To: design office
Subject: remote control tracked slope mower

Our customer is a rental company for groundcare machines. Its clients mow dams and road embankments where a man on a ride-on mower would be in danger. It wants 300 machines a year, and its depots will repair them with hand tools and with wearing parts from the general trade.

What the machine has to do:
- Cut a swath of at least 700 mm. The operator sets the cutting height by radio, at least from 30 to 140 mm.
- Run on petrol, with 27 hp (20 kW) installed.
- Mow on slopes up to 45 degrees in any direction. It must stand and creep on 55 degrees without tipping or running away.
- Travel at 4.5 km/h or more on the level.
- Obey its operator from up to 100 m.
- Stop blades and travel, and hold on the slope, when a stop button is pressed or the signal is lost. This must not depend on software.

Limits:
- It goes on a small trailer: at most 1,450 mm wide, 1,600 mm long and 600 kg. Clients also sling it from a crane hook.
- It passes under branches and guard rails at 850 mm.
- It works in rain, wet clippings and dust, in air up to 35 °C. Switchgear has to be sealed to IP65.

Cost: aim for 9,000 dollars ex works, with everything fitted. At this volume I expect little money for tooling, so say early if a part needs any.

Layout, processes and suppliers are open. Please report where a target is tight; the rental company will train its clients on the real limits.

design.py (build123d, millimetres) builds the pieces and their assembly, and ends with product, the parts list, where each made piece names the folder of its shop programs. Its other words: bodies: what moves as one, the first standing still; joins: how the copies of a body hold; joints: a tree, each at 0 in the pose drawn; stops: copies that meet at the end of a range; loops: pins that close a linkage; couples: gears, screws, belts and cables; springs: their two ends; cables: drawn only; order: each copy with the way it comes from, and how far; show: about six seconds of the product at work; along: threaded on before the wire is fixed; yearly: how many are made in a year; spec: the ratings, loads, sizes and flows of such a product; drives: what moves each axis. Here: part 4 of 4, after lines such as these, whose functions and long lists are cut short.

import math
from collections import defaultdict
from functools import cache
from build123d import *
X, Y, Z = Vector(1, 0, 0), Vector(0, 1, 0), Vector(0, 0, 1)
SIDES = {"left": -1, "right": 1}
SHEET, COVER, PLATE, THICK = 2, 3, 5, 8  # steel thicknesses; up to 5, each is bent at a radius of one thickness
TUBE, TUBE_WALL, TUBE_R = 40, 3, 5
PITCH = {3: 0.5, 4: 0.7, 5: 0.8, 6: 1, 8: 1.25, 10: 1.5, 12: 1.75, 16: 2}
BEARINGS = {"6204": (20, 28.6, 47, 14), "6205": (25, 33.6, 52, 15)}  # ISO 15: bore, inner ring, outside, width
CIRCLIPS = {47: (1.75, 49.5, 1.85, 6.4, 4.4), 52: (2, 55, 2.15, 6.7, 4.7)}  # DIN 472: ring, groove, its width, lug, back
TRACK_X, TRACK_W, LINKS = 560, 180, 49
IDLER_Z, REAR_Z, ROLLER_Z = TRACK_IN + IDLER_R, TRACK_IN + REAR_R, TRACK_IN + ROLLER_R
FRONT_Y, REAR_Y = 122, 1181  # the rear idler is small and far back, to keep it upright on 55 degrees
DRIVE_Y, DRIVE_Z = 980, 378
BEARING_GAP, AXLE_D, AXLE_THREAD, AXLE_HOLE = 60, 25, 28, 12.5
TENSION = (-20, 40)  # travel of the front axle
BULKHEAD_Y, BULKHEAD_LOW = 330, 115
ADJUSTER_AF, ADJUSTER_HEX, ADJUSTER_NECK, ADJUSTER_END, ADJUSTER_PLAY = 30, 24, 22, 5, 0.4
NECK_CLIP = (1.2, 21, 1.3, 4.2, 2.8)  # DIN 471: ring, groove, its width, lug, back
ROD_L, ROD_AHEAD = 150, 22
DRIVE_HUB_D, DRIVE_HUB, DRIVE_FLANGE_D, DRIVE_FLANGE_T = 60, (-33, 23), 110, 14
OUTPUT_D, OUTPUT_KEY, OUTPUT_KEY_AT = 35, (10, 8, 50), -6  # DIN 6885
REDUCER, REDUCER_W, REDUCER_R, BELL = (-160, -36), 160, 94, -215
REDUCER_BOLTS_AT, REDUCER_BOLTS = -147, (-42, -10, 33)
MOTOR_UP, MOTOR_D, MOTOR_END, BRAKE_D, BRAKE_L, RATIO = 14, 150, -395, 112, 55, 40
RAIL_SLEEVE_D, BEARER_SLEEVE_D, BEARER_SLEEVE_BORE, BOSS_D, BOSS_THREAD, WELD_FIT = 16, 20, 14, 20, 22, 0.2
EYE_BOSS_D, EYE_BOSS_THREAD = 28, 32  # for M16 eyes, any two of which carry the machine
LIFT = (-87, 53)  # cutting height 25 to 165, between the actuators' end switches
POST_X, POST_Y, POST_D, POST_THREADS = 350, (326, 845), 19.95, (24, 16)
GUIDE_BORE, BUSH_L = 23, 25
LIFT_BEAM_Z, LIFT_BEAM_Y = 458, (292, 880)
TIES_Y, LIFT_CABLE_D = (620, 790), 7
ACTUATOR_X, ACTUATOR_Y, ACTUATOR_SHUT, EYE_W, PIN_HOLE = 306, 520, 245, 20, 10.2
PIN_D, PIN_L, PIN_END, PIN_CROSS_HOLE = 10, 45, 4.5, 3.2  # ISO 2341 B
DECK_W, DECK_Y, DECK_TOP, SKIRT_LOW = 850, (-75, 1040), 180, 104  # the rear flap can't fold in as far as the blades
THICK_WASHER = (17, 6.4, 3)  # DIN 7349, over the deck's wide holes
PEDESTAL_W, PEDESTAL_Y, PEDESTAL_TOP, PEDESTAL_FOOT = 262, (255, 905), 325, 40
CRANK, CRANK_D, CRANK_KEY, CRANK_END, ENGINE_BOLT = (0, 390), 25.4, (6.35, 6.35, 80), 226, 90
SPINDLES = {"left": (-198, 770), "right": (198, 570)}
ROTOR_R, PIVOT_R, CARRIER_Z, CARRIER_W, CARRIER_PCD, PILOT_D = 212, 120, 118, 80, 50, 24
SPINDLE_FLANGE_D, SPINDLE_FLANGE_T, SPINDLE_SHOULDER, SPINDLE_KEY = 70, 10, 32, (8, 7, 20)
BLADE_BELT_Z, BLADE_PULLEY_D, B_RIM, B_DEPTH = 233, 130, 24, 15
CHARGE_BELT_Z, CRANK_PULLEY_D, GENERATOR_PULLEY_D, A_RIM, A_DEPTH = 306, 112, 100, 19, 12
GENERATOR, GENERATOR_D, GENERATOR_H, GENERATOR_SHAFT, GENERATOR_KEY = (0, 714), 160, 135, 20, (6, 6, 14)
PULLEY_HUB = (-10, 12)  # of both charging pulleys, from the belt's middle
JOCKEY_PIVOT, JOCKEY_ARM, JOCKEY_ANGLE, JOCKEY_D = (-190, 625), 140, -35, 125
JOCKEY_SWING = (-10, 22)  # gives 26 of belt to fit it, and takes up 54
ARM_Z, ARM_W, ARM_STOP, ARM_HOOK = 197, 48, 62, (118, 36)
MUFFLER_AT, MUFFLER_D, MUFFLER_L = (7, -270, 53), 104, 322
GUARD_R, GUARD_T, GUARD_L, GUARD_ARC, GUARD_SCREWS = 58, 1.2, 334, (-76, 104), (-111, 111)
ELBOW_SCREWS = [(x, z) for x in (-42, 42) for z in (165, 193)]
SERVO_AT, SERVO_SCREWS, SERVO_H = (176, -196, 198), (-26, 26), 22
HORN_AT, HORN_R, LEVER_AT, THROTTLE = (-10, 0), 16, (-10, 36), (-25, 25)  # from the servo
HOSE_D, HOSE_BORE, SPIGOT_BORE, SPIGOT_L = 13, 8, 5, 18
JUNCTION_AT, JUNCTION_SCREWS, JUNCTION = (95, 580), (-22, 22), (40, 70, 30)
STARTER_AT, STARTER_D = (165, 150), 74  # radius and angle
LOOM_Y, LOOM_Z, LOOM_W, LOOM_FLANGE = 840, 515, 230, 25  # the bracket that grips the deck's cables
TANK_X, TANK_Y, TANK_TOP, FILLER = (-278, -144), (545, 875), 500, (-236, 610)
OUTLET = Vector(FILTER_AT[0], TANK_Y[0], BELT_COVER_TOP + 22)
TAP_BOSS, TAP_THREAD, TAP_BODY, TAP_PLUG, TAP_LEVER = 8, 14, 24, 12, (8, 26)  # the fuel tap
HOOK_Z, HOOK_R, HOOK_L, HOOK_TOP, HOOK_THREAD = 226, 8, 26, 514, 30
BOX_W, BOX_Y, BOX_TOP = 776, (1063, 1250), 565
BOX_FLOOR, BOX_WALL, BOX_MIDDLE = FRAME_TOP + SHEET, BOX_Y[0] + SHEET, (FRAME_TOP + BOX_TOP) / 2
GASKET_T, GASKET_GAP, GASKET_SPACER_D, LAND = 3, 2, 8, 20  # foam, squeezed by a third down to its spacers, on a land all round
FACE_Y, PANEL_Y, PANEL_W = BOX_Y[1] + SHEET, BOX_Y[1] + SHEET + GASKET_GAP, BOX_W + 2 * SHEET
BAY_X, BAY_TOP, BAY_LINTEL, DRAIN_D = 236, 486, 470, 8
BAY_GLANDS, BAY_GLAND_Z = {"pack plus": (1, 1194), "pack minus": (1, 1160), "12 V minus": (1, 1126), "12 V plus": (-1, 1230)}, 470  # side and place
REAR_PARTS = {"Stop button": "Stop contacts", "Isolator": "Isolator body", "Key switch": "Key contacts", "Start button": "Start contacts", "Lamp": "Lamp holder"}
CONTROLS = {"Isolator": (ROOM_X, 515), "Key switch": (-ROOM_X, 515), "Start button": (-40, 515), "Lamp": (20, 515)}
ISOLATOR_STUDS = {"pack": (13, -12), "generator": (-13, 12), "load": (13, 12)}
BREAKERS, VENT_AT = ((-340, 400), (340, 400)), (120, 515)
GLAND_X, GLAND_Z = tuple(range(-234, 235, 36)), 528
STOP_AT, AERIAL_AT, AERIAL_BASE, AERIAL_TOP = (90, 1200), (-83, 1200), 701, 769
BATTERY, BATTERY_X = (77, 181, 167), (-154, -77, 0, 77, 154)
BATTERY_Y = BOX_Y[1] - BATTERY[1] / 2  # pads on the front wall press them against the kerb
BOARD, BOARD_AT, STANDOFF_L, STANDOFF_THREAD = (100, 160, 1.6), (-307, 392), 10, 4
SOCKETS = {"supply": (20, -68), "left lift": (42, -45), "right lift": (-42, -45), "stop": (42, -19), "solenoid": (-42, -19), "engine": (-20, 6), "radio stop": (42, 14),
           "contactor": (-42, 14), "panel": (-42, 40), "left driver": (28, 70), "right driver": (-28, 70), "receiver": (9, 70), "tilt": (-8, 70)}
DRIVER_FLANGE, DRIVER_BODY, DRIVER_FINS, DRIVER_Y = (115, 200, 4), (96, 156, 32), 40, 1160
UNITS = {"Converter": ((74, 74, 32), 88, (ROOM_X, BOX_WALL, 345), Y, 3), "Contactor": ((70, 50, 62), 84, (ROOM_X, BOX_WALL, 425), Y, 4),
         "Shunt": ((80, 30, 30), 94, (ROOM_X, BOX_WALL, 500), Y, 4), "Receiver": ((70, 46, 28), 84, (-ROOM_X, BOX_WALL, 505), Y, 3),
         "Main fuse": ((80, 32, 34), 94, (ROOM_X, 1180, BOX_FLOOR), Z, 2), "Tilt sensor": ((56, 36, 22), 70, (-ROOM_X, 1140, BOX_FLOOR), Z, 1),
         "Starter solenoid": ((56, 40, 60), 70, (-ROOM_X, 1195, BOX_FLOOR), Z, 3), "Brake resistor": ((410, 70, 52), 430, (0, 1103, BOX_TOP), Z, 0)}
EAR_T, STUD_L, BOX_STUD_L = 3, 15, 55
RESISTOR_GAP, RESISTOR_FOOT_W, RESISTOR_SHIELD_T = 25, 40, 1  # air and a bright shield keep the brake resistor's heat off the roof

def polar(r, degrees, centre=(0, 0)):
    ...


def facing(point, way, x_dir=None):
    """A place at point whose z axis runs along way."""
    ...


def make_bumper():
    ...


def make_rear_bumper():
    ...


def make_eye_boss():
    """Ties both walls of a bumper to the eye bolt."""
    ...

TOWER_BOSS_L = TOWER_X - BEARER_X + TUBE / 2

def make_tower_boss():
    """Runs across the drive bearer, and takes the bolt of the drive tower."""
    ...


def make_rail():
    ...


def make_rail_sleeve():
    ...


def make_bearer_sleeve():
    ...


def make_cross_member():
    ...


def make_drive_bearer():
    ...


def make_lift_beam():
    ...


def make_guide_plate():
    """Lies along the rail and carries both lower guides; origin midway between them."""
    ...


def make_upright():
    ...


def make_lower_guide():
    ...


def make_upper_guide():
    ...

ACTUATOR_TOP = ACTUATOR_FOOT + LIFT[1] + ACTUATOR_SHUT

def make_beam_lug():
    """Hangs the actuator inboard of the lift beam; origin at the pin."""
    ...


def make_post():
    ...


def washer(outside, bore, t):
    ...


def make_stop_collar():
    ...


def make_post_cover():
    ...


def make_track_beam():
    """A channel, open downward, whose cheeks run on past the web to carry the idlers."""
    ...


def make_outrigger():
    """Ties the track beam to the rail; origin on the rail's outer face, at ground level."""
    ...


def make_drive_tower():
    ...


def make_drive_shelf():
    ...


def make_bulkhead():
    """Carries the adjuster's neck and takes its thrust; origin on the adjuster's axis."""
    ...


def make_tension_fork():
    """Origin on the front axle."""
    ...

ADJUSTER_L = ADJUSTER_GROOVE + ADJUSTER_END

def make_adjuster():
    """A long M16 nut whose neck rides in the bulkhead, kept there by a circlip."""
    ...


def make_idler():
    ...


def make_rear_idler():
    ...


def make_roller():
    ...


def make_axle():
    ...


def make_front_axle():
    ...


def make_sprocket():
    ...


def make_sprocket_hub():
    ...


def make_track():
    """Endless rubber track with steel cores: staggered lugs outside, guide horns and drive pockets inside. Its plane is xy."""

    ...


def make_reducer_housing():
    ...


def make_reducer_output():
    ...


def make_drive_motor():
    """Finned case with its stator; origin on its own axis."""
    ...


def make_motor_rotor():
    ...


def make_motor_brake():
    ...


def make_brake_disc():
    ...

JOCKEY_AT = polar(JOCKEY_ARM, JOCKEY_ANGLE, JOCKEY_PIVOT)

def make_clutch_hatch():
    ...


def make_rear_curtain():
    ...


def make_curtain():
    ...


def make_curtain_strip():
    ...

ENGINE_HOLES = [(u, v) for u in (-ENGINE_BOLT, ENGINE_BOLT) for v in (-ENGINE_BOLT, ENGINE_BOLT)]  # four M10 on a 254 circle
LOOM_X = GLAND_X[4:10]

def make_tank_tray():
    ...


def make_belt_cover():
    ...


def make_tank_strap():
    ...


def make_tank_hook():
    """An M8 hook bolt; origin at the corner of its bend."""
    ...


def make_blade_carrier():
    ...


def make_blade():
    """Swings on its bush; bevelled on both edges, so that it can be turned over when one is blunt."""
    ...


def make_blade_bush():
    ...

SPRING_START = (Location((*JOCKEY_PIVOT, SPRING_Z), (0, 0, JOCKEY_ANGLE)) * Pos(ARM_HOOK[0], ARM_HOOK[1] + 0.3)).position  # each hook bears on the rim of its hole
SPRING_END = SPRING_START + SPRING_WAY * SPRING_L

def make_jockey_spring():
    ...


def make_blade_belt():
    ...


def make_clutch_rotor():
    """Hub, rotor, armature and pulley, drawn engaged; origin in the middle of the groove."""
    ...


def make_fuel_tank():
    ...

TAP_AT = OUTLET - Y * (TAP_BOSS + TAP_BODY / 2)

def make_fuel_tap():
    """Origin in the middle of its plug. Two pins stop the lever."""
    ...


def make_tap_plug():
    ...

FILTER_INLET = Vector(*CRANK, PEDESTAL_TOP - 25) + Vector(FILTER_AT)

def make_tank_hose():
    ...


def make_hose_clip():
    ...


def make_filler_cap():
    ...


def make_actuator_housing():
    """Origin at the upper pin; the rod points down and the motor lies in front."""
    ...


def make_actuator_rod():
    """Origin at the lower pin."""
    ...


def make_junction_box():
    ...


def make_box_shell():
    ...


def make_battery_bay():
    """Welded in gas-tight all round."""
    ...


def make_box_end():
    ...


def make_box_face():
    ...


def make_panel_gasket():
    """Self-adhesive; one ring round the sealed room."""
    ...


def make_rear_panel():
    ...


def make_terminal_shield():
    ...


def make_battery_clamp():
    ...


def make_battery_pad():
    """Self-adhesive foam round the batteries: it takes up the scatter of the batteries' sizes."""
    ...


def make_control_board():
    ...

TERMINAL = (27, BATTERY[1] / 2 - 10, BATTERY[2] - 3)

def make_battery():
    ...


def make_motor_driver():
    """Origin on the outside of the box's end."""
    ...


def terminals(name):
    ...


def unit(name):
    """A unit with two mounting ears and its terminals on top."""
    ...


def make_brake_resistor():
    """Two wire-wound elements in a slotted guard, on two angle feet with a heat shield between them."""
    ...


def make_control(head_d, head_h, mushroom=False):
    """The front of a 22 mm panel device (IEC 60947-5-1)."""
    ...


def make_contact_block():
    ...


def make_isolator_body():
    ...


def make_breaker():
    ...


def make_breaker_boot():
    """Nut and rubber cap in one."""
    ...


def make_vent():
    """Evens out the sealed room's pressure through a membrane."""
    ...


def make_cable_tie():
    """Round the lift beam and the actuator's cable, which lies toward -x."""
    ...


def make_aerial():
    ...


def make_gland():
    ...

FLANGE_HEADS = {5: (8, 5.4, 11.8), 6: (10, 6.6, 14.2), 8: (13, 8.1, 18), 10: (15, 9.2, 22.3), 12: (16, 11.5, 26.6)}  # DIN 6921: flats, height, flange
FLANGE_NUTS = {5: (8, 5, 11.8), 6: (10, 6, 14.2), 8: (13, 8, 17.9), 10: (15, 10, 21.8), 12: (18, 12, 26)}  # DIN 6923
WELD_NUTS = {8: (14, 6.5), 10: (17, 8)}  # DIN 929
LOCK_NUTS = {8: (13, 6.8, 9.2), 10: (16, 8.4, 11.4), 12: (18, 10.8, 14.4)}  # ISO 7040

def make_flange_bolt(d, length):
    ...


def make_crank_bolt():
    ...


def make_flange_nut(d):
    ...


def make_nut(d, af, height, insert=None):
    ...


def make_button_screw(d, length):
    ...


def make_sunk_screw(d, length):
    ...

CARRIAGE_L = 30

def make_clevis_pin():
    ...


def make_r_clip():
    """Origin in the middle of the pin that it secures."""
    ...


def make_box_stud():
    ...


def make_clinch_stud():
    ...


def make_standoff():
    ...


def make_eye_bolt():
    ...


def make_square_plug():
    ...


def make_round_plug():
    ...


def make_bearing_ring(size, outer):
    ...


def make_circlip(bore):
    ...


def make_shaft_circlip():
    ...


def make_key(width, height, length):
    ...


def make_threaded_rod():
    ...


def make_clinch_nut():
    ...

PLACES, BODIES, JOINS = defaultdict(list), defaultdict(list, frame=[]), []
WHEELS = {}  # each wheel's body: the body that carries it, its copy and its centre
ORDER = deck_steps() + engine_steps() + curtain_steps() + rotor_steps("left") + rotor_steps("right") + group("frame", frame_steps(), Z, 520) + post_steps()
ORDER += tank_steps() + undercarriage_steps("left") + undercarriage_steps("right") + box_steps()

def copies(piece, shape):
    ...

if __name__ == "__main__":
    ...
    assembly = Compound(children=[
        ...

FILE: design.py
        *copies("Clutch rotor", make_clutch_rotor()),  # Clutch rotor
        *copies("Crank bolt", make_crank_bolt()),  # Crank bolt
        *copies("Junction box", make_junction_box()),  # Junction box
        *copies("Gland", make_gland()),  # Gland
        *copies("Gland nut", make_nut(20, 26, 6)),  # Gland nut
        *copies("Blade belt", make_blade_belt()),  # Blade belt
        *copies("Jockey spring", make_jockey_spring()),  # Jockey spring
        *copies("Clutch hatch", make_clutch_hatch()),  # Clutch hatch
        *copies("Tank tray", make_tank_tray()),  # Tank tray
        *copies("Belt cover", make_belt_cover()),  # Belt cover
        *copies("Curtain", make_curtain()),  # Curtain
        *copies("Rear curtain", make_rear_curtain()),  # Rear curtain
        *copies("Curtain strip", make_curtain_strip()),  # Curtain strip
        *copies("Blade carrier", make_blade_carrier()),  # Blade carrier
        *copies("Blade", make_blade()),  # Blade
        *copies("Blade bush", make_blade_bush()),  # Blade bush
        *copies("Cross member", make_cross_member()),  # Cross member
        *copies("Rail", make_rail()),  # Rail
        *copies("Bumper", make_bumper()),  # Bumper
        *copies("Rear bumper", make_rear_bumper()),  # Rear bumper
        *copies("Eye boss", make_eye_boss()),  # Eye boss
        *copies("Rail sleeve", make_rail_sleeve()),  # Rail sleeve
        *copies("Drive bearer", make_drive_bearer()),  # Drive bearer
        *copies("Bearer sleeve", make_bearer_sleeve()),  # Bearer sleeve
        *copies("Tower boss", make_tower_boss()),  # Tower boss
        *copies("Guide plate", make_guide_plate()),  # Guide plate
        *copies("Lower guide", make_lower_guide()),  # Lower guide
        *copies("Upright", make_upright()),  # Upright
        *copies("Lift beam", make_lift_beam()),  # Lift beam
        *copies("Upper guide", make_upper_guide()),  # Upper guide
        *copies("Beam lug", make_beam_lug()),  # Beam lug
        *copies("Guide bush", washer(GUIDE_BORE, 20, BUSH_L)),  # Guide bush
        *copies("Eye bolt", make_eye_bolt()),  # Eye bolt
        *copies("Square plug", make_square_plug()),  # Square plug
        *copies("Cable tie", make_cable_tie()),  # Cable tie
        *copies("Actuator", make_actuator_housing()),  # Actuator
        *copies("Actuator rod", make_actuator_rod()),  # Actuator rod
        *copies("Clevis pin", make_clevis_pin()),  # Clevis pin
        *copies("R-clip", make_r_clip()),  # R-clip
        *copies("Post", make_post()),  # Post
        *copies("Thick washer M6", washer(*THICK_WASHER)),  # Thick washer M6
        *copies("Stop collar", make_stop_collar()),  # Stop collar
        *copies("Post cover", make_post_cover()),  # Post cover
        *copies("Washer M5", washer(10, 5.3, 1)),  # Washer M5
        *copies("Round plug", make_round_plug()),  # Round plug
        *copies("Fuel tank", make_fuel_tank()),  # Fuel tank
        *copies("Fuel tap", make_fuel_tap()),  # Fuel tap
        *copies("Tap plug", make_tap_plug()),  # Tap plug
        *copies("Filler cap", make_filler_cap()),  # Filler cap
        *copies("Tank hose", make_tank_hose()),  # Tank hose
        *copies("Hose clip", make_hose_clip()),  # Hose clip
        *copies("Tank hook", make_tank_hook()),  # Tank hook
        *copies("Tank strap", make_tank_strap()),  # Tank strap
        *copies("Track beam", make_track_beam()),  # Track beam
        *copies("Drive tower", make_drive_tower()),  # Drive tower
        *copies("Bulkhead", make_bulkhead()),  # Bulkhead
        *copies("Drive shelf", make_drive_shelf()),  # Drive shelf
        *copies("Outrigger", make_outrigger()),  # Outrigger
        *copies("Tension fork", make_tension_fork()),  # Tension fork
        *copies("Tension rod", make_threaded_rod()),  # Tension rod
        *copies("Nut M16", make_nut(16, 24, 14.8)),  # Nut M16
        *copies("Adjuster", make_adjuster()),  # Adjuster
        *copies("Shaft circlip", make_shaft_circlip()),  # Shaft circlip
        *copies("Idler", make_idler()),  # Idler
        *copies("Rear idler", make_rear_idler()),  # Rear idler
        *copies("Front axle", make_front_axle()),  # Front axle
        *copies("Bearing 6204 inner", make_bearing_ring("6204", False)),  # Bearing 6204 inner
        *copies("Bearing 6204 outer", make_bearing_ring("6204", True)),  # Bearing 6204 outer
        *copies("Circlip 47", make_circlip(47)),  # Circlip 47
        *copies("Axle", make_axle()),  # Axle
        *copies("Roller", make_roller()),  # Roller
        *copies("Reducer housing", make_reducer_housing()),  # Reducer housing
        *copies("Reducer output", make_reducer_output()),  # Reducer output
        *copies("Drive motor", make_drive_motor()),  # Drive motor
        *copies("Motor rotor", make_motor_rotor()),  # Motor rotor
        *copies("Motor brake", make_motor_brake()),  # Motor brake
        *copies("Brake disc", make_brake_disc()),  # Brake disc
        *copies("Key 10x8x50", make_key(*OUTPUT_KEY)),  # Key 10x8x50
        *copies("Sprocket hub", make_sprocket_hub()),  # Sprocket hub
        *copies("Sprocket", make_sprocket()),  # Sprocket
        *copies("Track", make_track()),  # Track
        *copies("Box shell", make_box_shell()),  # Box shell
        *copies("Battery bay", make_battery_bay()),  # Battery bay
        *copies("Box end", make_box_end()),  # Box end
        *copies("Box face", make_box_face()),  # Box face
        *copies("Clinch nut", make_clinch_nut()),  # Clinch nut
        *copies("Box stud", make_box_stud()),  # Box stud
        *copies("Clinch stud", make_clinch_stud()),  # Clinch stud
        *copies("Standoff", make_standoff()),  # Standoff
        *copies("Control board", make_control_board()),  # Control board
        *copies("Converter", unit("Converter")),  # Converter
        *copies("Contactor", unit("Contactor")),  # Contactor
        *copies("Shunt", unit("Shunt")),  # Shunt
        *copies("Receiver", unit("Receiver")),  # Receiver
        *copies("Main fuse", unit("Main fuse")),  # Main fuse
        *copies("Tilt sensor", unit("Tilt sensor")),  # Tilt sensor
        *copies("Starter solenoid", unit("Starter solenoid")),  # Starter solenoid
        *copies("Brake resistor", make_brake_resistor()),  # Brake resistor
        *copies("Motor driver", make_motor_driver()),  # Motor driver
        *copies("Sealing screw M5x8", make_button_screw(5, 8)),  # Sealing screw M5x8
        *copies("Aerial", make_aerial()),  # Aerial
        *copies("Aerial nut", make_nut(12, 18, 6)),  # Aerial nut
        *copies("Stop button", make_control(40, 39, mushroom=True)),  # Stop button
        *copies("Stop contacts", make_contact_block()),  # Stop contacts
        *copies("Battery", make_battery()),  # Battery
        *copies("Battery clamp", make_battery_clamp()),  # Battery clamp
        *copies("Battery pad", make_battery_pad()),  # Battery pad
        *copies("Rear panel", make_rear_panel()),  # Rear panel
        *copies("Terminal shield", make_terminal_shield()),  # Terminal shield
        *copies("Isolator", make_control(27, 12)),  # Isolator
        *copies("Isolator body", make_isolator_body()),  # Isolator body
        *copies("Key switch", make_control(20, 10)),  # Key switch
        *copies("Key contacts", make_contact_block()),  # Key contacts
        *copies("Start button", make_control(23, 9)),  # Start button
        *copies("Start contacts", make_contact_block()),  # Start contacts
        *copies("Lamp", make_control(24, 11)),  # Lamp
        *copies("Lamp holder", make_contact_block()),  # Lamp holder
        *copies("Breaker", make_breaker()),  # Breaker
        *copies("Breaker boot", make_breaker_boot()),  # Breaker boot
        *copies("Vent", make_vent()),  # Vent
        *copies("Vent nut", make_nut(12, 17, 5)),  # Vent nut
        *copies("Panel gasket", make_panel_gasket()),  # Panel gasket
        *copies("Gasket spacer", washer(GASKET_SPACER_D, 5.3, GASKET_GAP)),  # Gasket spacer
        *copies("Button screw M3x5", make_button_screw(3, 5)),  # Button screw M3x5
        *copies("Button screw M4x8", make_button_screw(4, 8)),  # Button screw M4x8
        *copies("Button screw M5x12", make_button_screw(5, 12)),  # Button screw M5x12
        *copies("Button screw M5x8", make_button_screw(5, 8)),  # Button screw M5x8
        *copies("Button screw M6x12", make_button_screw(6, 12)),  # Button screw M6x12
        *copies("Flange bolt M10x25", make_flange_bolt(10, 25)),  # Flange bolt M10x25
        *copies("Flange bolt M10x35", make_flange_bolt(10, 35)),  # Flange bolt M10x35
        *copies("Flange bolt M10x60", make_flange_bolt(10, 60)),  # Flange bolt M10x60
        *copies("Flange bolt M10x80", make_flange_bolt(10, 80)),  # Flange bolt M10x80
        *copies("Flange bolt M12x30", make_flange_bolt(12, 30)),  # Flange bolt M12x30
        *copies("Flange bolt M12x40", make_flange_bolt(12, 40)),  # Flange bolt M12x40
        *copies("Flange bolt M12x80", make_flange_bolt(12, 80)),  # Flange bolt M12x80
        *copies("Flange bolt M5x10", make_flange_bolt(5, 10)),  # Flange bolt M5x10
        *copies("Flange bolt M6x12", make_flange_bolt(6, 12)),  # Flange bolt M6x12
        *copies("Flange bolt M6x16", make_flange_bolt(6, 16)),  # Flange bolt M6x16
        *copies("Flange bolt M6x20", make_flange_bolt(6, 20)),  # Flange bolt M6x20
        *copies("Flange bolt M8x16", make_flange_bolt(8, 16)),  # Flange bolt M8x16
        *copies("Flange bolt M8x20", make_flange_bolt(8, 20)),  # Flange bolt M8x20
        *copies("Flange bolt M8x25", make_flange_bolt(8, 25)),  # Flange bolt M8x25
        *copies("Flange nut M10", make_flange_nut(10)),  # Flange nut M10
        *copies("Flange nut M12", make_flange_nut(12)),  # Flange nut M12
        *copies("Flange nut M5", make_flange_nut(5)),  # Flange nut M5
        *copies("Flange nut M6", make_flange_nut(6)),  # Flange nut M6
        *copies("Flange nut M8", make_flange_nut(8)),  # Flange nut M8
        *copies("Lock nut M12", make_nut(12, *LOCK_NUTS[12])),  # Lock nut M12
        *copies("Lock nut M8", make_nut(8, *LOCK_NUTS[8])),  # Lock nut M8
        *copies("Sunk screw M12x35", make_sunk_screw(12, 35)),  # Sunk screw M12x35
        *copies("Sunk screw M8x20", make_sunk_screw(8, 20)),  # Sunk screw M8x20
    ])

# ======================================================================================== the product
RED, BLACK, BLUE, ZINC, ALLOY = "#d0121f paint", "#232523 paint", "#0b4a94 paint", "zinc steel", "aluminium"
S235, C45 = "mild steel S235", "steel C45"


def made(material, finish, *names, **more):
    return {name: {"folder": name.lower().replace(" ", "_"), "material": material, "finish": finish, **more} for name in names}


def sold(name, material, finish, grams, **more):
    return {"bought": name, "material": material, "finish": finish, "grams": grams, **more}


def thread(male, d, start, end, pitch=None):
    return {"male": male, "d": d, "pitch": pitch or PITCH[d], "from": list(start), "to": list(end)}


def taps(d, points, way, depth):
    return [thread(False, d, Vector(p), Vector(p) + way * depth) for p in points]


# These flange bolts go into tapped holes. Other screws in tapped holes are set with threadlocker
PATCHED = ("5x10", "6x12", "6x16", "8x16", "10x25", "10x35", "12x30")


def fastener(piece):
    """The entry of a screw or nut that is named by its size."""
    kind, _, size = piece.rpartition(" M")
    d, length = (*map(int, size.split("x")), 0)[:2]
    if kind == "Flange bolt":
        af, high, _ = FLANGE_HEADS[d]
        grams = round(0.0062 * (d * d * length + 1.2 * af * af * high), 1)
        patch = ", with thread-locking patch" if size in PATCHED else ""
        return sold(f"hex flange bolt M{d} x {length}, class 8.8, zinc plated, DIN 6921{patch}", "steel, class 8.8", ZINC, grams,
                    threads=[thread(True, d, (0, 0, -max(length - 2 * d - 6, 0)), (0, 0, -length))])
    if kind == "Weld nut":
        return sold(f"hexagon weld nut M{d}, DIN 929", "mild steel", BLACK, round(d**3 / 90, 1), threads=[thread(False, d, (0, 0, 0), (0, 0, WELD_NUTS[d][1]))])
    if kind == "Flange nut":
        return sold(f"serrated flange nut M{d}, class 8, zinc plated, DIN 6923", "steel, class 8", ZINC, round(d**3 / 66, 1), threads=[thread(False, d, (0, 0, 0), (0, 0, FLANGE_NUTS[d][1]))])
    return {"bought": {"Button screw": "ISO7380", "Hex screw": "ISO4017", "Sunk screw": "ISO10642", "Lock nut": "ISO7040", "Nut": "ISO4032"}[kind] + " M" + size}


ENGINE = "vertical-shaft V-twin petrol engine 764 cc, 20 kW (27 hp) at 3600 rpm, electric start, automatic choke, fuel solenoid, with muffler"
GEAR_MOTOR = "brushless gear motor 48 V 2 kW 3200 rpm with Hall sensors and thermistor, gearbox 40:1, spring-applied brake 12 N m"
ACTUATOR = "electric linear actuator 12 V 4.2 A, 2500 N, 5 mm/s, stroke 140, Hall feedback 5 V, end switches, IP65"
CLUTCH = "electromagnetic blade clutch with brake 12 V 50 W, 140 N m, bore 25.4, pulley B 130"
ALTERNATOR = "permanent-magnet generator 56 V 3 kW with fused regulator, temperature-compensated, charging current held to 6 A by a remote shunt"
SERVO = "waterproof low-profile throttle servo 5 V 1.5 A, 1.4 N m, in its foot bracket"
JOCKEY = "flat idler pulley 125 x 19 with ball bearing"
TANK = "fuel tank 8 L with weighted pick-up hose and vented roll-over cap"
TAP = "fuel tap, quarter turn, M14 x 1.5 to 8 mm hose"
BREAKER = "thermal circuit breaker 25 A 58 V, push to reset, with sealing boot, IP65"
VENT = "membrane vent plug M12 x 1.5 with O-ring and locknut, IP68"
PANEL_THREAD = [thread(True, 22, (0, 0, 0), (0, 0, -14), 1.5)]

PIECES = {
    **made(S235, RED, "Bumper", "Rear bumper", "Eye boss", "Tower boss", "Rail", "Rail sleeve", "Cross member", "Drive bearer", "Bearer sleeve",
           "Lift beam", "Guide plate", "Upright", "Lower guide", "Upper guide", "Beam lug", "Tank strap"),
    **made("steel DC01", RED, "Box shell", "Battery bay", "Box end", "Box face", "Rear panel"),
    **made(S235, BLACK, "Deck", "Baffle", "Deck rib", "Deflector", "Post foot", "Deck lug", "Stop pin", "Clutch stop", "Spring anchor", "Pedestal", "Pedestal cheek",
           "Lug pad", "Clutch hatch", "Loom bracket", "Jack lug", "Tank tray", "Belt cover", "Curtain strip", "Post cover", "Jockey arm", "Jockey hub",
           "Track beam", "Bulkhead", "Drive tower", "Drive shelf", "Outrigger", "Tension fork", "Battery clamp", "Spindle housing"),
    **made(S235, ZINC, "Stop collar", "End washer", "Adjuster", "Tank hook", "Spindle spacer"),
    **made(C45, ZINC, "Axle", "Front axle", "Jockey post"),
    **made(C45, "blackened steel", "Spindle", "Blade bush", "Spindle pulley", "Crank pulley", "Generator pulley"),
    **made(C45, BLACK, "Sprocket", "Sprocket hub"),
    **made("ductile iron", BLACK, "Idler", "Rear idler", "Roller"),
    **made("wear steel 450 HB", BLACK, "Blade", "Blade carrier"),
    **made("hardened shaft steel", "chrome", "Post"),
    **made("spring steel", "blackened steel", "Jockey spring"),
    **made("steel DC01", "#39424a paint", "Muffler guard"),
    **made("rubber", "black rubber", "Curtain", "Rear curtain", "Terminal shield"),
    **made("foam", "black foam", "Panel gasket", "Battery pad"),  # closed-cell EPDM
    **made("FR4", "green", "Control board"),
    "Track": sold("rubber track 180 x 60 x 49 with steel cores and cords", "rubber", "#34362f rubber", 35700),
    "Engine block": sold(ENGINE, "aluminium", "#8f9690 paint", 26500, threads=taps(10, [(u, v, 0) for u, v in ENGINE_HOLES], Z, 28)),
    "Crankshaft": sold(ENGINE, "steel", "bright steel", 13500, threads=[thread(False, 11.11, (0, 0, CRANK_END - 4 - PEDESTAL_TOP), (0, 0, CRANK_END + 36 - PEDESTAL_TOP), 1.27)]),
    "Engine shroud": sold(ENGINE, "PA6-GF30", "#262a28 plastic", 1400),
    "Air cleaner": sold(ENGINE, "PA6-GF30", "#2e332f plastic", 900),
    "Fan screen": sold(ENGINE, "PA6-GF30", "#262a28 plastic", 150),
    "Valve cover": sold(ENGINE, "aluminium", "#d9dcd8 paint", 300),
    "Carburettor": sold(ENGINE, "aluminium", ALLOY, 800, threads=taps(6, [(x, -190, z) for x, z in ELBOW_SCREWS], Y, 8)),
    "Intake elbow": sold(ENGINE, "PA6-GF30", "black plastic", 120),
    "Pump bracket": sold(ENGINE, "steel", ZINC, 150),
    "Fuel pump": sold(ENGINE, "PA6", "black plastic", 70),
    "Fuel hose": sold(ENGINE, "rubber NBR", "black rubber", 25),
    "Pump hose": sold(ENGINE, "rubber NBR", "#3d3a2c rubber", 20),
    "Fuel filter": sold(ENGINE, "PA6", "#f3ebe4 plastic", 20),
    "Starter": sold(ENGINE, "steel", "black paint", 2200),
    "Oil filter": sold(ENGINE, "steel", "black paint", 300),
    "Control plate": sold(ENGINE, "steel", ZINC, 200, threads=taps(4, [Vector(SERVO_AT) + X * u for u in SERVO_SCREWS], -Z, 4)),
    "Muffler": sold(ENGINE, "aluminised steel", "#2a2c2c paint", 3200, threads=taps(6, [Vector(MUFFLER_AT) + Vector(u, 0.3 - GUARD_R, 0) for u in GUARD_SCREWS], Y, 13)),
    "Muffler stay": sold(ENGINE, "steel", ZINC, 100),
    "Tail clamp": sold(ENGINE, "steel", ZINC, 30),
    "Throttle lever": sold(ENGINE, "steel", ZINC, 18),
    "Throttle servo": sold(SERVO, "aluminium", ALLOY, 66),
    "Servo horn": sold(SERVO, "aluminium", ALLOY, 3),
    "Tank hose": sold("fuel hose 8 x 13, NBR, 265 long", "rubber NBR", "black rubber", 29, tube=HOSE_D),
    "Hose clip": sold("spring band hose clip 13", "spring steel", ZINC, 3, flexible=True),
    "Starter solenoid": sold("starter solenoid 12 V 150 A", "steel", "brass", 220),
    "Clutch field": sold(CLUTCH, "steel", ZINC, 1800),
    "Clutch rotor": sold(CLUTCH, "steel", ZINC, 3600),
    "Generator": sold(ALTERNATOR, "aluminium", "black paint", 7500),
    "Generator rotor": sold(ALTERNATOR, "steel", "bright steel", 4000, threads=taps(10, [(0, 0, CHARGE_BELT_Z + PULLEY_HUB[0] + 1 - PEDESTAL_TOP)], Z, 20)),
    "Blade belt": sold("V-belt B, 17 x 11, aramid cord, inside length 1600", "rubber", "black rubber", 300),
    "Charging belt": sold("cogged V-belt AX, 13 x 8, inside length 950", "rubber", "black rubber", 105),
    "Jockey bearing": sold(JOCKEY, "steel", ZINC, 130),
    "Jockey pulley": sold(JOCKEY, "steel", ZINC, 620),
    "Fuel tank": sold(TANK, "HDPE", "black plastic", 1100, threads=[thread(True, 42, (*FILLER, TANK_TOP + 12), (*FILLER, TANK_TOP + 28), 3),
                                                                    thread(False, TAP_THREAD, OUTLET - Y * TAP_BOSS, OUTLET + Y * 4, 1.5)]),
    "Fuel tap": sold(TAP, "brass", "brass", 85, threads=[thread(True, TAP_THREAD, (0, TAP_BODY / 2, 0), (0, TAP_BODY / 2 + TAP_BOSS + 3, 0), 1.5)]),
    "Tap plug": sold(TAP, "brass", "brass", 30),

    "Filler cap": sold(TANK, "HDPE", "#3a3d3a plastic", 35, threads=[thread(False, 42, (0, 0, 0), (0, 0, 14), 3)]),
    "Actuator": sold(ACTUATOR, "aluminium", "black paint", 1000),
    "Actuator rod": sold(ACTUATOR, "stainless steel", "chrome", 350),
    "Reducer housing": sold(GEAR_MOTOR, "cast iron", BLUE, 11000, threads=[t for s in (-1, 1) for t in taps(6, [(x, s * REDUCER_W / 2, REDUCER_BOLTS_AT) for x in REDUCER_BOLTS], -s * Y, 16)]),
    "Reducer output": sold(GEAR_MOTOR, "steel", "bright steel", 4200, threads=taps(12, [(0, 0, DRIVE_HUB[1] - 1)], -Z, AXLE_THREAD)),
    "Drive motor": sold(GEAR_MOTOR, "aluminium", "#1d2124 paint", 6900),
    "Motor rotor": sold(GEAR_MOTOR, "steel", "bright steel", 3600),
    "Motor brake": sold(GEAR_MOTOR, "steel", "black paint", 1900),
    "Brake disc": sold(GEAR_MOTOR, "aluminium", "black linings", 200),
    "Battery": sold("sealed lead-acid battery 12 V 20 Ah, 181 x 77 x 167", "ABS", "black plastic", 6000),
    "Motor driver": sold("brushless motor driver 48 V, 50 A rated, 100 A peak, with brake and brake-resistor outputs, thermistor input and safe torque off, gasketed flange IP65", "aluminium", ALLOY, 1600),
    "Brake resistor": sold("twin brake resistor 2 x 2 ohm, 2 x 500 W, 3.4 kW for a minute, in a touch guard on 25 mm stainless feet with a bright heat shield and a hand-reset thermal switch 12 V 10 A, IP65", "aluminium", "black paint", 2500),
    "Shunt": sold("shunt 150 A 50 mV with minus bar and battery temperature sensor", "brass", "black plastic", 220),
    "Converter": sold("DC-DC converter 48 V to 13.8 V 20 A, common minus, potted", "aluminium", ALLOY, 300),
    "Contactor": sold("DC contactor 48 V 200 A, coil 12 V 0.7 A", "PA6", "black plastic", 430),
    "Receiver": sold("radio receiver 2.4 GHz, 10 channels, 5 V, with failsafe and its own stop relay 12 V 10 A", "ABS", "black plastic", 70),
    "Main fuse": sold("fuse 100 A 80 V in a covered holder", "PA6", "black plastic", 120),
    "Tilt sensor": sold("two-axis tilt sensor 5 V, 90 degrees", "aluminium", "black paint", 60),
    "Aerial": sold("whip aerial 2.4 GHz, M12 stud with O-ring, IP67", "TPU", "black plastic", 40, threads=[thread(True, 12, (0, 0, 0), (0, 0, -12))]),
    "Aerial nut": {"bought": "ISO4035 M12"},
    "Stop button": sold("emergency stop button 22 mm, 40 mm head, twist release, 2 NC 10 A, IP65", "PA6", "red plastic", 30, threads=PANEL_THREAD),
    "Isolator": sold("dual-circuit battery isolator switch 48 V 200 A, 22 mm, IP65", "PA6", "red plastic", 20, threads=PANEL_THREAD),
    "Junction box": sold("potted junction box, 8 ways, 12 V 10 A, IP67", "PA6", "black plastic", 110, threads=taps(5, [(0, v, 0) for v in JUNCTION_SCREWS], Z, 10)),
    "Cable tie": sold("cable tie 4.8 x 250, black", "PA6", "black plastic", 1.5, flexible=True),
    "Breaker": sold(BREAKER, "PA6", "black plastic", 30, threads=[thread(True, 12, (0, 0, 0), (0, 0, 10), 1)]),
    "Breaker boot": sold(BREAKER, "brass", "black rubber", 4, threads=[thread(False, 12, (0, 0, 0), (0, 0, 9), 1)]),
    "Vent": sold(VENT, "PA6", "black plastic", 3, threads=[thread(True, 12, (0, 0, 0), (0, 0, -10), 1.5)]),
    "Vent nut": sold(VENT, "PA6", "black plastic", 1, threads=[thread(False, 12, (0, 0, 0), (0, 0, 5), 1.5)]),
    "Sealing screw M5x8": sold("sealing button head screw M5 x 8, O-ring under the head, A2", "stainless steel", "stainless steel", 2, threads=[thread(True, 5, (0, 0, 0), (0, 0, -8))]),
    "Gasket spacer": sold("spacer ring 5.3 x 8 x 2, aluminium", "aluminium", ALLOY, 0.2),
    "Clevis pin": sold(f"clevis pin ISO2341 B {PIN_D} x {PIN_L}, 3.2 mm cross hole, zinc-plated", "free-cutting steel", ZINC, 35),
    "R-clip": sold("spring cotter (R-clip) of 2.5 mm wire for a 10 mm pin, zinc plated", "spring steel", ZINC, 4, flexible=True),
    "Box stud": sold(f"heavy-duty self-clinching stud M8 x {BOX_STUD_L}, zinc plated", "steel", ZINC, 20, threads=[thread(True, 8, (0, 0, -3), (0, 0, -BOX_STUD_L))]),
    "Clinch stud": {"bought": f"STUD M5x{STUD_L}"},
    "Spring washer M6": sold("spring lock washer M6, DIN 127 B, 6.1 x 11.8 x 1.6", "spring steel", ZINC, 0.8),
    "Key switch": sold("key switch 22 mm, 12 V 20 A, IP65", "zinc", "chrome", 45, threads=PANEL_THREAD),
    "Start button": sold("push button 22 mm, momentary, 1 NO, IP65", "PA6", "green plastic", 20, threads=PANEL_THREAD),
    "Lamp": sold("pilot lamp 22 mm, LED 12 V, IP65", "PC", "yellow plastic", 15, threads=PANEL_THREAD),
    "Gland": sold("cable gland M20 x 1.5, cable 7 to 13 mm, nylon, IP68", "PA6", "black plastic", 13, threads=[thread(True, 20, (0, 0, 0), (0, 0, -8), 1.5)]),
    "Gland nut": sold("locknut M20 x 1.5 for cable glands", "PA6", "black plastic", 2, threads=[thread(False, 20, (0, 0, 0), (0, 0, 6), 1.5)]),
    "Eye bolt": sold("eye bolt DIN580 M16, 700 kg, steel C15E, zinc-plated", "forged steel C15E", ZINC, 280, threads=[thread(True, 16, (0, 0, -27), (0, 0, 0))]),
    "Square plug": sold("ribbed end plug for tube 40 x 40 x 3", "polyethylene", "#3a3d38 plastic", 9),
    "Round plug": sold("ribbed end plug for round tube 42 x 2", "polyethylene", "black plastic", 8),
    "Guide bush": sold("wrapped composite bush 20 x 23 x 25", "mild steel strip with sintered bronze and PTFE lining", "bronze", 19),
    "Carriage bolt": sold(f"carriage bolt M8 x {CARRIAGE_L}, DIN 603, class 8.8, zinc plated", "steel, class 8.8", ZINC, 19, threads=[thread(True, 8, (0, 0, 22 - CARRIAGE_L), (0, 0, -CARRIAGE_L))]),
    "Thick washer M6": sold("thick washer DIN 7349 for M6, 6.4 x 17 x 3, zinc plated", "steel", ZINC, 4.6),
    "Shaft circlip": sold(f"shaft circlip DIN 471 {ADJUSTER_NECK} x {NECK_CLIP[0]}, groove {NECK_CLIP[1]} x {NECK_CLIP[2]}", "spring steel", "blackened spring steel", 1.5, flexible=True),
    "Crank bolt": sold("hex flange bolt 7/16-20 UNF x 1 1/2, grade 8, with thread-locking patch", "steel", ZINC, 48, threads=[thread(True, 11.11, (0, 0, 0), (0, 0, -38), 1.27)]),
    "Crank key": sold("parallel key 1/4 x 1/4 x 80 mm, steel C45", C45, "bright steel", 25),
    **{f"Key {w}x{h}x{n}": sold(f"parallel key DIN6885 A {w} x {h} x {n}, steel C45", C45, "bright steel", round(w * h * n / 135)) for w, h, n in (SPINDLE_KEY, GENERATOR_KEY, OUTPUT_KEY)},
    **{f"Circlip {d}": sold(f"bore circlip DIN 472 {d} x {t}, groove {groove} x {width}", "spring steel", "blackened spring steel", 7, flexible=True) for d, (t, groove, width, *_) in CIRCLIPS.items()},
    **{f"Bearing {size} {ring}": sold(f"sealed ball bearing {size}-2RS C3, {d} x {outside} x {width}", "bearing steel", "bright steel", round(outside * width * share))
       for size, (d, _, outside, width) in BEARINGS.items() for ring, share in (("inner", 0.05), ("outer", 0.11))},
    "Tension rod": {"bought": f"ROD M16x{ROD_L}"},
    "Washer M10": {"bought": "ISO7089 M10"},
    "Clinch nut": {"bought": "CLINCH M5"},
    "Washer M5": {"bought": "ISO7089 M5"},
    "Standoff": sold(f"blind clinch standoff M3, {STANDOFF_L} long, zinc plated", "steel", ZINC, 0.9, threads=taps(3, [(0, 0, STANDOFF_L)], -Z, STANDOFF_THREAD)),
}
PIECES |= {rear: sold(PIECES[front]["bought"], "PA6", "grey plastic", 160 if front == "Isolator" else 32, threads=[thread(False, 22, (0, 0, 0), (0, 0, -14), 1.5)]) for front, rear in REAR_PARTS.items()}
PIECES |= {piece: fastener(piece) for piece in PLACES if piece not in PIECES}
PIECES["Tank hook"]["threads"] = [thread(True, 8, (0, 0, HOOK_TOP - HOOK_Z), (0, 0, HOOK_TOP - HOOK_Z - HOOK_THREAD))]
PIECES["Eye boss"]["threads"] = taps(16, [(0, 0, TUBE)], -Z, EYE_BOSS_THREAD)
PIECES["Tower boss"]["threads"] = taps(10, [(0, 0, TOWER_BOSS_L)], -Z, BOSS_THREAD)
PIECES["Adjuster"]["threads"] = [thread(False, 16, (0, 0, 0), (0, 0, ADJUSTER_L))]


def hinge(name, on, at, axis, moves=None, **more):
    return {"name": name, "type": "hinge", "on": on, "moves": moves or name, "at": list(at), "axis": list(axis), **more}


ENGINE_BASE = Vector(*CRANK, PEDESTAL_TOP)
SERVO_TOP = ENGINE_BASE + Vector(SERVO_AT) + Z * (SERVO_H + 4)
JOINTS = [
    {"name": "lift", "type": "slide", "on": "frame", "moves": "deck", "at": [0, ACTUATOR_Y, DECK_TOP], "axis": [0, 0, 1], "range": list(LIFT)},
    hinge("crank", "deck", (*CRANK, PEDESTAL_TOP), -Z),
    hinge("generator", "deck", (*GENERATOR, PEDESTAL_TOP), -Z),
    hinge("jockey arm", "deck", (*JOCKEY_PIVOT, ARM_Z), Z, range=list(JOCKEY_SWING)),
    hinge("jockey pulley", "jockey arm", (*JOCKEY_AT, BLADE_BELT_Z), -Z),
    hinge("throttle", "deck", SERVO_TOP + Vector(HORN_AT), Z, range=list(THROTTLE)),
    hinge("throttle lever", "deck", SERVO_TOP + Vector(LEVER_AT), Z),
    hinge("fuel tap", "deck", TAP_AT, Z, range=[0, 90], holds_by=["Tap plug-1", "Fuel tap-1"]),
]
COUPLES = [
    {"follows": "generator", "drive": "crank", "between": ["Crank pulley-1", "Generator pulley-1"], "belt": "Charging belt-1"},
    {"follows": "jockey pulley", "drive": "crank", "between": ["Jockey pulley-1", "Clutch rotor-1"], "belt": "Blade belt-1", "crossed": True},
]
DRIVES = [
    # Both actuators lift, with 2500 N each, and what holds the deck is their self-locking screws, not a brake
    {"joint": "lift", "by": ["Actuator-1", "Actuator rod-1"], "rated": 5000, "peak": 5000, "speed": 5, "brake": True},
    {"joint": "crank", "by": ["Engine block-1", "Crankshaft-1"], "rated": 53, "peak": 56, "speed": 21600},
    {"joint": "throttle", "by": ["Throttle servo-1", "Servo horn-1"], "rated": 0.5, "peak": 1.4, "speed": 300},
]
STOPS = [{"joint": "lift", "at": at, "between": ["Actuator rod-1", "Actuator-1"]} for at in LIFT]
STOPS += [{"joint": "jockey arm", "at": at, "between": ["Jockey arm-1", "Stop pin-1"]} for at in JOCKEY_SWING]
STOPS += [{"joint": "fuel tap", "at": at, "between": ["Tap plug-1", "Fuel tap-1"]} for at in (0, 90)]
for n, (side, s) in enumerate(SIDES.items(), 1):
    track, axle_bolt = f"{side} track", next(name for name in BODIES[f"{side} fork"] if "bolt" in name)
    JOINTS += [hinge(track, "frame", (s * TRACK_X, DRIVE_Y, DRIVE_Z), X, f"{side} sprocket"), hinge(f"{side} motor rotor", "frame", (s * POST_X, DRIVE_Y, DRIVE_Z + MOTOR_UP), X),
               {"name": f"{side} tension", "type": "slide", "on": "frame", "moves": f"{side} fork", "at": [s * TRACK_X, FRONT_Y, IDLER_Z], "axis": [0, 1, 0], "range": list(TENSION),
                "holds_by": [axle_bolt, f"Track beam-{n}"]},
               hinge(f"{side} adjuster", "frame", (s * TRACK_X, BULKHEAD_Y, IDLER_Z), -Y), hinge(f"{side} spindle", "deck", (*SPINDLES[side], CARRIER_Z), -Z)]
    JOINTS += [hinge(body, carrier, at, X) for body, (carrier, _, at) in WHEELS.items() if body.startswith(side)]
    JOINTS += [hinge(f"{side} blade {k}", f"{side} spindle", (SPINDLES[side][0] + u * PIVOT_R, SPINDLES[side][1], CARRIER_Z), Z) for k, u in enumerate((-1, 1), 1)]
    COUPLES += [{"follows": f"{side} motor rotor", "drive": track, "ratio": RATIO, "between": [f"Motor rotor-{n}", f"Reducer output-{n}"], "unit": True},
                {"follows": f"{side} tension", "drive": f"{side} adjuster", "ratio": PITCH[16] / 360, "between": [f"Tension rod-{n}", f"Adjuster-{n}"]},
                {"follows": f"{side} spindle", "drive": "crank", "between": [f"Spindle pulley-{n}", "Clutch rotor-1"], "belt": "Blade belt-1"}]
    COUPLES += [{"follows": body, "drive": track, "between": [copy, f"Sprocket-{n}"], "belt": f"Track-{n}"} for body, (_, copy, _) in WHEELS.items() if body.startswith(side)]
    # 6 N m at 50 A rated and 10 at 83 A peak, 40:1, 95% efficient; 5 km/h is 4800 rpm, with the field weakened. Climbing takes 170 N m on 30 degrees, 225 on 45 and 253 on 55. The brake holds 480.
    DRIVES += [{"joint": track, "by": [f"Drive motor-{n}", f"Motor rotor-{n}"], "rated": 228, "peak": 380, "speed": 720, "brake": True}]
    STOPS += [{"joint": f"{side} tension", "at": at, "between": [axle_bolt, f"Track beam-{n}"]} for at in TENSION]


# ======================================================================================== the loom
def cable(d, finish="black rubber", **runs):
    """A cable along the corners given for each body, rounded to over three diameters; between two bodies it hangs in a free loop."""
    through = []
    for body, corners in runs.items():
        corners = [Vector(c) for c in corners]
        ways = [(b - a).normalized() for a, b in zip(corners, corners[1:])]
        stations = [(corners[0], ways[0])]
        for corner, on, off in zip(corners[1:], ways, ways[1:]):
            cut = 3.3 * d * math.tan(math.radians(on.get_angle(off)) / 2)
            stations += [(corner - on * cut, on), (corner + off * cut, off)]
        through += [[body, [round(c, 2) for c in at], [round(c, 4) for c in way]] for at, way in stations + [(corners[-1], ways[-1])]]
    return {"d": d, "finish": finish, "through": through}


def stud(name, k, *moves):
    """From a unit's terminal, by moves."""
    _, _, at, way, _ = UNITS[name]
    return onward((facing(at, way) * Pos(terminals(name)[k])).position, *moves)


def onward(start, *moves):
    return [sum(moves[:k], Vector(start)) for k in range(len(moves) + 1)]


def pole(k, s, name, enters, leaves, *corners):
    """From the plus (1) or minus (-1) post of a battery, by corners (x, y) under the bay's roof, then through a gland from x = enters to x = leaves."""
    post, y = (BATTERY_X[k] + s * TERMINAL[0], BATTERY_Y + TERMINAL[1]), BAY_GLANDS[name][1]
    return [(*post, BOX_FLOOR + TERMINAL[2])] + [(*p, BAY_GLAND_Z) for p in (post, *corners, (enters, y), (leaves, y))]


def plug(name, y, z=None):
    """From a socket of the board out to y, then up or down to z."""
    x, level = BOARD_AT[0] - SOCKETS[name][0], BOARD_AT[1] + SOCKETS[name][1]
    return [(x, BOX_Y[0] + STANDOFF_L + BOARD[2], level), (x, y, level)] + ([(x, y, z)] if z else [])


def driver(s, y, z):
    """From the terminal row on top of a motor driver, up to z."""
    x = s * (PANEL_W - DRIVER_BODY[2] - 4) / 2
    return [(x, y, BOX_MIDDLE + DRIVER_BODY[1] / 2), (x, y, z)]


def control(name, u, y):
    """From the back of a device on the rear panel, forward to y."""
    x, z = CONTROLS[name]
    return [(x + u, PANEL_Y - 40, z), (x + u, y, z)]


def isolator(name, y):
    """From a stud of the isolator, forward to y."""
    (x, z), (u, v) = CONTROLS["Isolator"], ISOLATOR_STUDS[name]
    return [(x + u, PANEL_Y - 48, z + v), (x + u, y, z + v)]


def breaker(k, s, y):
    """From a breaker's upper (1) or lower (-1) terminal, forward to y."""
    x, z = BREAKERS[k]
    return [(x, PANEL_Y - 35, z + 8 * s), (x, y, z + 8 * s)]


def gland(k, inside, outside):
    return [(GLAND_X[k], inside, GLAND_Z), (GLAND_X[k], outside, GLAND_Z)]


def to_deck(d, k, inside, corners, finish="black rubber"):
    """Through a gland and down between the motors, where a loop takes up the deck's travel, then through a gland of the loom bracket."""
    x, (down, up) = LOOM_X[k], LOOP_Y
    return cable(d, finish, frame=inside + [(x, down, GLAND_Z), (x, down, LOOP_Z)], deck=[(x, up, LOOP_Z - 30), (x, up, LOOM_Z), *corners])


LOOP_Y, LOOP_Z = (995, 878), 450
LIVE = "red rubber"
JUNCTION_BASE = Vector(*JUNCTION_AT, PEDESTAL_TOP)
STARTER_BACK = ENGINE_BASE + Vector(*polar(*STARTER_AT), 130) + Vector(*polar(STARTER_D / 2, 60))
LOOM_OUT, ROOF_Z = LOOM_Y - 45, BAY_TOP + 12
REGULATOR_Y, REGULATOR_Z, STOP_LOW = GENERATOR[1] + 20, PEDESTAL_TOP + GENERATOR_H + 20, BOX_TOP - SHEET - 40
RESISTOR_Z = BOX_TOP + RESISTOR_GAP + 28

# Rails
#   48 V, 100 A for both tracks, 166 A for seconds: four 12 V 20 Ah batteries in series > 100 A fuse > isolator > 200 A contactor > both drivers, in 16 mm2.
#     The generator (56 V, 54 A, fused in its regulator) has the isolator's second circuit, in 16 mm2: switched off, batteries, generator and loads are all apart.
#     The pack's minus passes the shunt, by which the regulator holds charging to 6 A. The shunt's other end is the minus bar of both rails, earthed to the engine in 16 mm2.
#   12 V, 20 A: the fifth battery > 25 A breaker > key switch > the board's 20 A fuse, in 4 mm2. The starter takes 120 A from that battery through its solenoid, in 16 mm2.
#     The solenoid is in the box, so the lead to the deck is live only while it cranks. That battery is charged from the isolator > second 25 A breaker > converter (48 V to 13.8 V), in 4 mm2.
#   12 V stop rail, 6 A: the board's 7.5 A fuse > the stop button's first contact > the receiver's stop relay > the brake resistor's thermal switch > all relay coils, the clutch, the contactor's coil and the engine's fuel solenoid.
#   5 V, 2 A: the regulator on the board, for controller, receiver, tilt sensor, the actuators' Hall sensors and the throttle servo.
# Loads and inputs
#   Each track motor (50 A, 83 A peak), its Hall sensors and thermistor: its driver, by a hybrid cable of 3 x 6 mm2 and six signal cores. Its brake (48 V 0.6 A): that driver's brake output, by a twin lead.
#   Each half of the brake resistor (2 ohm, 29 A): its driver's chopper, above 58 V, in 2 x 4 mm2. Together they take the 2.3 kW of a 30 degree descent; on steeper ground the tilt sensor cuts the speed.
#     The left half's cable also holds the thermal switch's two 0.75 mm2 cores, which join the stop rail at the receiver's relay.
#   Each driver: speed, direction and a 12 V enable from the board, by a four-core lead. The enable comes from the contactor's coil through the stop button's second contact.
#   Each actuator (12 V 4.2 A) and its Hall sensor: two relays and one input of the board, by a five-core cable.
#   Clutch (4.2 A) and ignition: a relay each; throttle servo and oil switch: a pin each; fuel solenoid (0.5 A): the stop rail. All by the eight-core loom and the junction box.
#   Contactor coil (0.7 A) and solenoid coil (3 A): a relay and a twin lead each. Receiver and tilt sensor: a socket each; start button and lamp: one socket together.
#   The stop button, the transmitter's stop, a lost signal or the thermal switch breaks the stop rail, whatever the controller or a stuck relay does:
#     the drivers lose their enable and drop the brakes, the contactor opens, the clutch lets go, and fuel and spark are cut.
# Leads end in ring lugs or keyed plugs; those of the left and right drivers have different keys.
# The rear panel's leads have 300 of slack to open it; all are drawn bare and taut
CABLES = [
    *[cable(6, frame=[(x + TERMINAL[0] + 5.5, BATTERY_Y + TERMINAL[1], BOX_FLOOR + TERMINAL[2] - 5),
                      (x + BATTERY[0] - TERMINAL[0] - 5.5, BATTERY_Y + TERMINAL[1], BOX_FLOOR + TERMINAL[2] - 5)]) for x in BATTERY_X[1:4]],
    cable(7, LIVE, frame=pole(4, 1, "pack plus", 200, 300) + stud("Main fuse", 0, Z * 60)[::-1]),
    cable(7, LIVE, frame=stud("Main fuse", 1) + isolator("pack", 1180)[::-1]),
    cable(7, LIVE, frame=isolator("load", 1168) + stud("Contactor", 2, Y * 42)[::-1]),
    cable(7, LIVE, frame=stud("Contactor", 3, Y * 34, Z * 110) + driver(1, 1198, 535)[::-1]),
    cable(7, LIVE, frame=stud("Contactor", 3, Y * 34, Z * 130) + driver(-1, 1180, 555)[::-1]),
    cable(7, frame=pole(1, -1, "pack minus", -104, 289) + stud("Shunt", 0, Y * 26)[::-1]),
    cable(7, frame=pole(0, -1, "12 V minus", -181, 292) + stud("Shunt", 2, Y * 36)[::-1]),
    cable(7, frame=stud("Shunt", 2, Y * 30) + [(321, 1172, 548)] + driver(1, 1180, 548)[::-1]),
    cable(7, frame=stud("Shunt", 1, Y * 24) + [(230, 1172, ROOF_Z), (-250, 1172, ROOF_Z), (-320, 1198, 540)] + driver(-1, 1198, 540)[::-1]),
    cable(5, LIVE, frame=stud("Contactor", 2, Y * 20) + breaker(1, 1, 1198)[::-1]),
    cable(5, LIVE, frame=breaker(1, -1, 1198) + stud("Converter", 2, Y * 40)[::-1]),
    cable(5, frame=stud("Converter", 1, Y * 48) + stud("Shunt", 1, Y * 50)[::-1]),
    cable(5, LIVE, frame=stud("Converter", 0, Y * 47) + [(275, 1143, 440), (275, 1143, ROOF_Z), (-280, 1143, ROOF_Z)] + breaker(0, 1, 1190)[::-1]),
    cable(7, LIVE, frame=pole(0, 1, "12 V plus", -215, -299, (-195, BATTERY_Y + TERMINAL[1])) + stud("Starter solenoid", 2, Z * 50)[::-1]),
    cable(5, LIVE, frame=stud("Starter solenoid", 2, Z * 24) + breaker(0, -1, 1195)[::-1]),
    cable(5, LIVE, frame=breaker(0, 1, 1190) + control("Key switch", -8, 1190)[::-1]),
    cable(5, LIVE, frame=plug("supply", 1152, 480) + control("Key switch", 8, 1160)[::-1]),
    cable(5, frame=plug("supply", 1134) + [(-280, 1134, 420), (-280, 1134, ROOF_Z), (250, 1134, ROOF_Z)] + stud("Shunt", 1, Y * 24)[::-1]),
    cable(6, frame=plug("stop", 1102, 460) + [(-290, 1152, ROOF_Z), (STOP_AT[0] - 40, 1152, ROOF_Z), (*STOP_AT, ROOF_Z), (*STOP_AT, STOP_LOW)]),
    cable(5, frame=plug("radio stop", 1112) + stud("Receiver", 0, Y * 20)[::-1]),
    cable(4, frame=plug("contactor", 1110, ROOF_Z) + [(235, 1110, ROOF_Z), (274, 1108, 480), (274, 1143, 440)] + stud("Contactor", 0, Y * 20)[::-1]),
    cable(4, frame=plug("solenoid", 1150) + stud("Starter solenoid", 1, Z * 31)[::-1]),
    *[cable(3, frame=plug("panel", 1102, ROOF_Z) + [(CONTROLS[name][0], 1102, ROOF_Z), (CONTROLS[name][0], 1120, 510)] + control(name, 0, 1195)[::-1]) for name in ("Start button", "Lamp")],
    cable(4, frame=plug("left driver", 1164, 540) + driver(-1, 1164, 540)[::-1]),
    cable(4, frame=plug("right driver", 1162, 506) + [(250, 1162, 506), (300, 1168, 548)] + driver(1, 1164, 548)[::-1]),
    cable(3, frame=plug("receiver", 1106) + stud("Receiver", 1, Y * 14)[::-1]),
    cable(3, frame=plug("tilt", 1140) + stud("Tilt sensor", 0)),
    cable(3, frame=stud("Receiver", 2, Y * 94) + [(AERIAL_AT[0] - 30, AERIAL_AT[1], 520), (*AERIAL_AT, 520), (*AERIAL_AT, BOX_TOP - 12)]),
    to_deck(8, 0, stud("Starter solenoid", 0, Z * 30) + [(-290, 1180, 440), (-290, 1180, 512), (LOOM_X[0], 1180, GLAND_Z)],
            [(LOOM_X[0], 640, LOOM_Z), STARTER_BACK + Vector(polar(68, 60)), STARTER_BACK], LIVE),
    to_deck(8, 1, stud("Shunt", 2, Y * 30) + [(250, 1170, 540), (LOOM_X[1], 1170, 540), (LOOM_X[1], 1120, GLAND_Z)], [(LOOM_X[1], CRANK[1] + 116, LOOM_Z)]),
    to_deck(8, 2, stud("Shunt", 1, Y * 30) + [(250, 1160, 516), (LOOM_X[2], 1160, GLAND_Z)], [(LOOM_X[2], REGULATOR_Y, z) for z in (LOOM_Z, REGULATOR_Z)]),
    to_deck(7, 3, stud("Shunt", 3, Y * 30) + [(290, 1146, 512), (LOOM_X[3], 1146, 512), (LOOM_X[3], 1100, GLAND_Z)],
            [(LOOM_X[3], LOOM_OUT, LOOM_Z), *[(4, REGULATOR_Y, z) for z in (LOOM_Z, REGULATOR_Z)]]),
    to_deck(8, 4, isolator("generator", 1177) + [(250, 1177, 512), (LOOM_X[4], 1177, 512), (LOOM_X[4], 1110, GLAND_Z)], [(LOOM_X[4], LOOM_OUT, LOOM_Z), *[(26, REGULATOR_Y, z) for z in (LOOM_Z, REGULATOR_Z)]], LIVE),
    to_deck(10, 5, plug("engine", 1122, 508) + [(LOOM_X[5], 1122, 508), (LOOM_X[5], 1080, GLAND_Z)], [(LOOM_X[5], LOOM_OUT, LOOM_Z)] + onward(JUNCTION_BASE + Vector(0, 15, JUNCTION[2]), Z * 160)[::-1]),
    cable(5, deck=onward(JUNCTION_BASE, -Z * 42) + [(*polar(75, 63.4, CRANK), PEDESTAL_TOP - 42)]),
    cable(5, deck=onward(JUNCTION_BASE + Vector(-8, -20, JUNCTION[2]), Z * 110) + [(*polar(128, 63, CRANK), PEDESTAL_TOP + 140)]),
    # the servo's lead hangs down in front of the right valve cover
    cable(4, deck=onward(JUNCTION_BASE + Vector(JUNCTION[0] / 2, 0, 20), X * 60) + [(210, 260, 350), (198, 204, 400), (204, 194, 480), (208, 154, 512), (212, 170, 540)]
          + onward(ENGINE_BASE + Vector(SERVO_AT) + Vector(20, 0, 15), X * 16)[::-1]),
]
for side, s in SIDES.items():
    lift, brake, resistor, motor = [k if s > 0 else len(GLAND_X) - 1 - k for k in range(10, 14)]  # their glands
    motor_top, along = Vector(GLAND_X[motor], DRIVE_Y, DRIVE_Z + MOTOR_UP + 88), s * (POST_X - (TUBE + LIFT_CABLE_D + 0.4) / 2)
    brake_top = Vector(s * (TRACK_X + MOTOR_END - 12), DRIVE_Y, DRIVE_Z + MOTOR_UP + BRAKE_D / 2)
    CABLES += [
        cable(12, frame=driver(s, 1120, 547) + gland(motor, 1120, DRIVE_Y) + [motor_top]),
        cable(8, frame=driver(s, 1136, GLAND_Z) + gland(resistor, 1136, 1005) + [(GLAND_X[resistor], y, RESISTOR_Z) for y in (1005, BOX_Y[0] + 6)]),
        cable(7, frame=driver(s, 1148, GLAND_Z) + gland(brake, 1148, DRIVE_Y) + [brake_top]),
        cable(LIFT_CABLE_D, frame=plug(f"{side} lift", 1100, 534 + 19 * s) + [(GLAND_X[lift] - 40, 1104, 534 + 19 * s)] + gland(lift, 1104, 915)
              + [(along, 915, LIFT_BEAM_Z), (along, 600, LIFT_BEAM_Z), (s * ACTUATOR_X, 570, ACTUATOR_TOP - 36), (s * ACTUATOR_X, ACTUATOR_Y + 22, ACTUATOR_TOP - 36)]),
    ]

product = {
    "name": "Radio-controlled tracked slope mower",
    "yearly": 300,
    "pieces": PIECES,
    "bodies": dict(BODIES),
    "joins": JOINS,  # bought bushes, bearings, plugs, clinch parts and the hose are drawn at the size of their seats; their makers give the interference
    "joints": JOINTS,
    "loops": [{"between": ["throttle lever", "throttle"], "type": "slot", "at": list(SERVO_TOP + Vector(HORN_AT) + Y * HORN_R), "axis": [0, 0, 1], "along": [0, 1, 0]}],
    "couples": COUPLES,
    "drives": DRIVES,
    "stops": STOPS,
    "springs": [{"copy": "Jockey spring-1", "from": ["jockey arm", list(SPRING_START)], "to": ["deck", list(SPRING_END)]}],
    "cables": CABLES,
    "order": ORDER,
    "show": [
        {"move": {"lift": 50, "throttle": 25, "crank": 360}, "seconds": 1.2},
        {"move": {"lift": -60, "crank": 1080}, "seconds": 1.5, "steady": True},
        {"move": {"left track": 360, "right track": 360, "crank": 2520}, "seconds": 2, "steady": True},
        {"move": {"left track": 540, "right track": 180, "lift": 0, "crank": 3600}, "seconds": 1.5, "steady": True},
    ],
    "spec": {
        "size": [1406, 1300, 769], "grams": 490000, "hot": {"Muffler-1": 400},
        "volts": 48, "watts": 3000, "ip": 65,  # volts and watts are the generator's, and the IP number is that of the box's sealed room
        "flows": [{"of": "petrol", "bar": 0, "in": list(OUTLET + Y * 2), "out": list(FILTER_INLET + Z * 56), "open": {"fuel tap": 0}, "shut": {"fuel tap": 90}, "bore": 4}],
        "loads": [*[{"joint": f"{side} track", "newton_metres": 380} for side in SIDES], *[{"on": f"Eye bolt-{n}", "newtons": 3000, "way": [0, 0, 1]} for n in (1, 2, 3, 4)]],  # slung by its four eyes, of which two may carry everything
    },
}
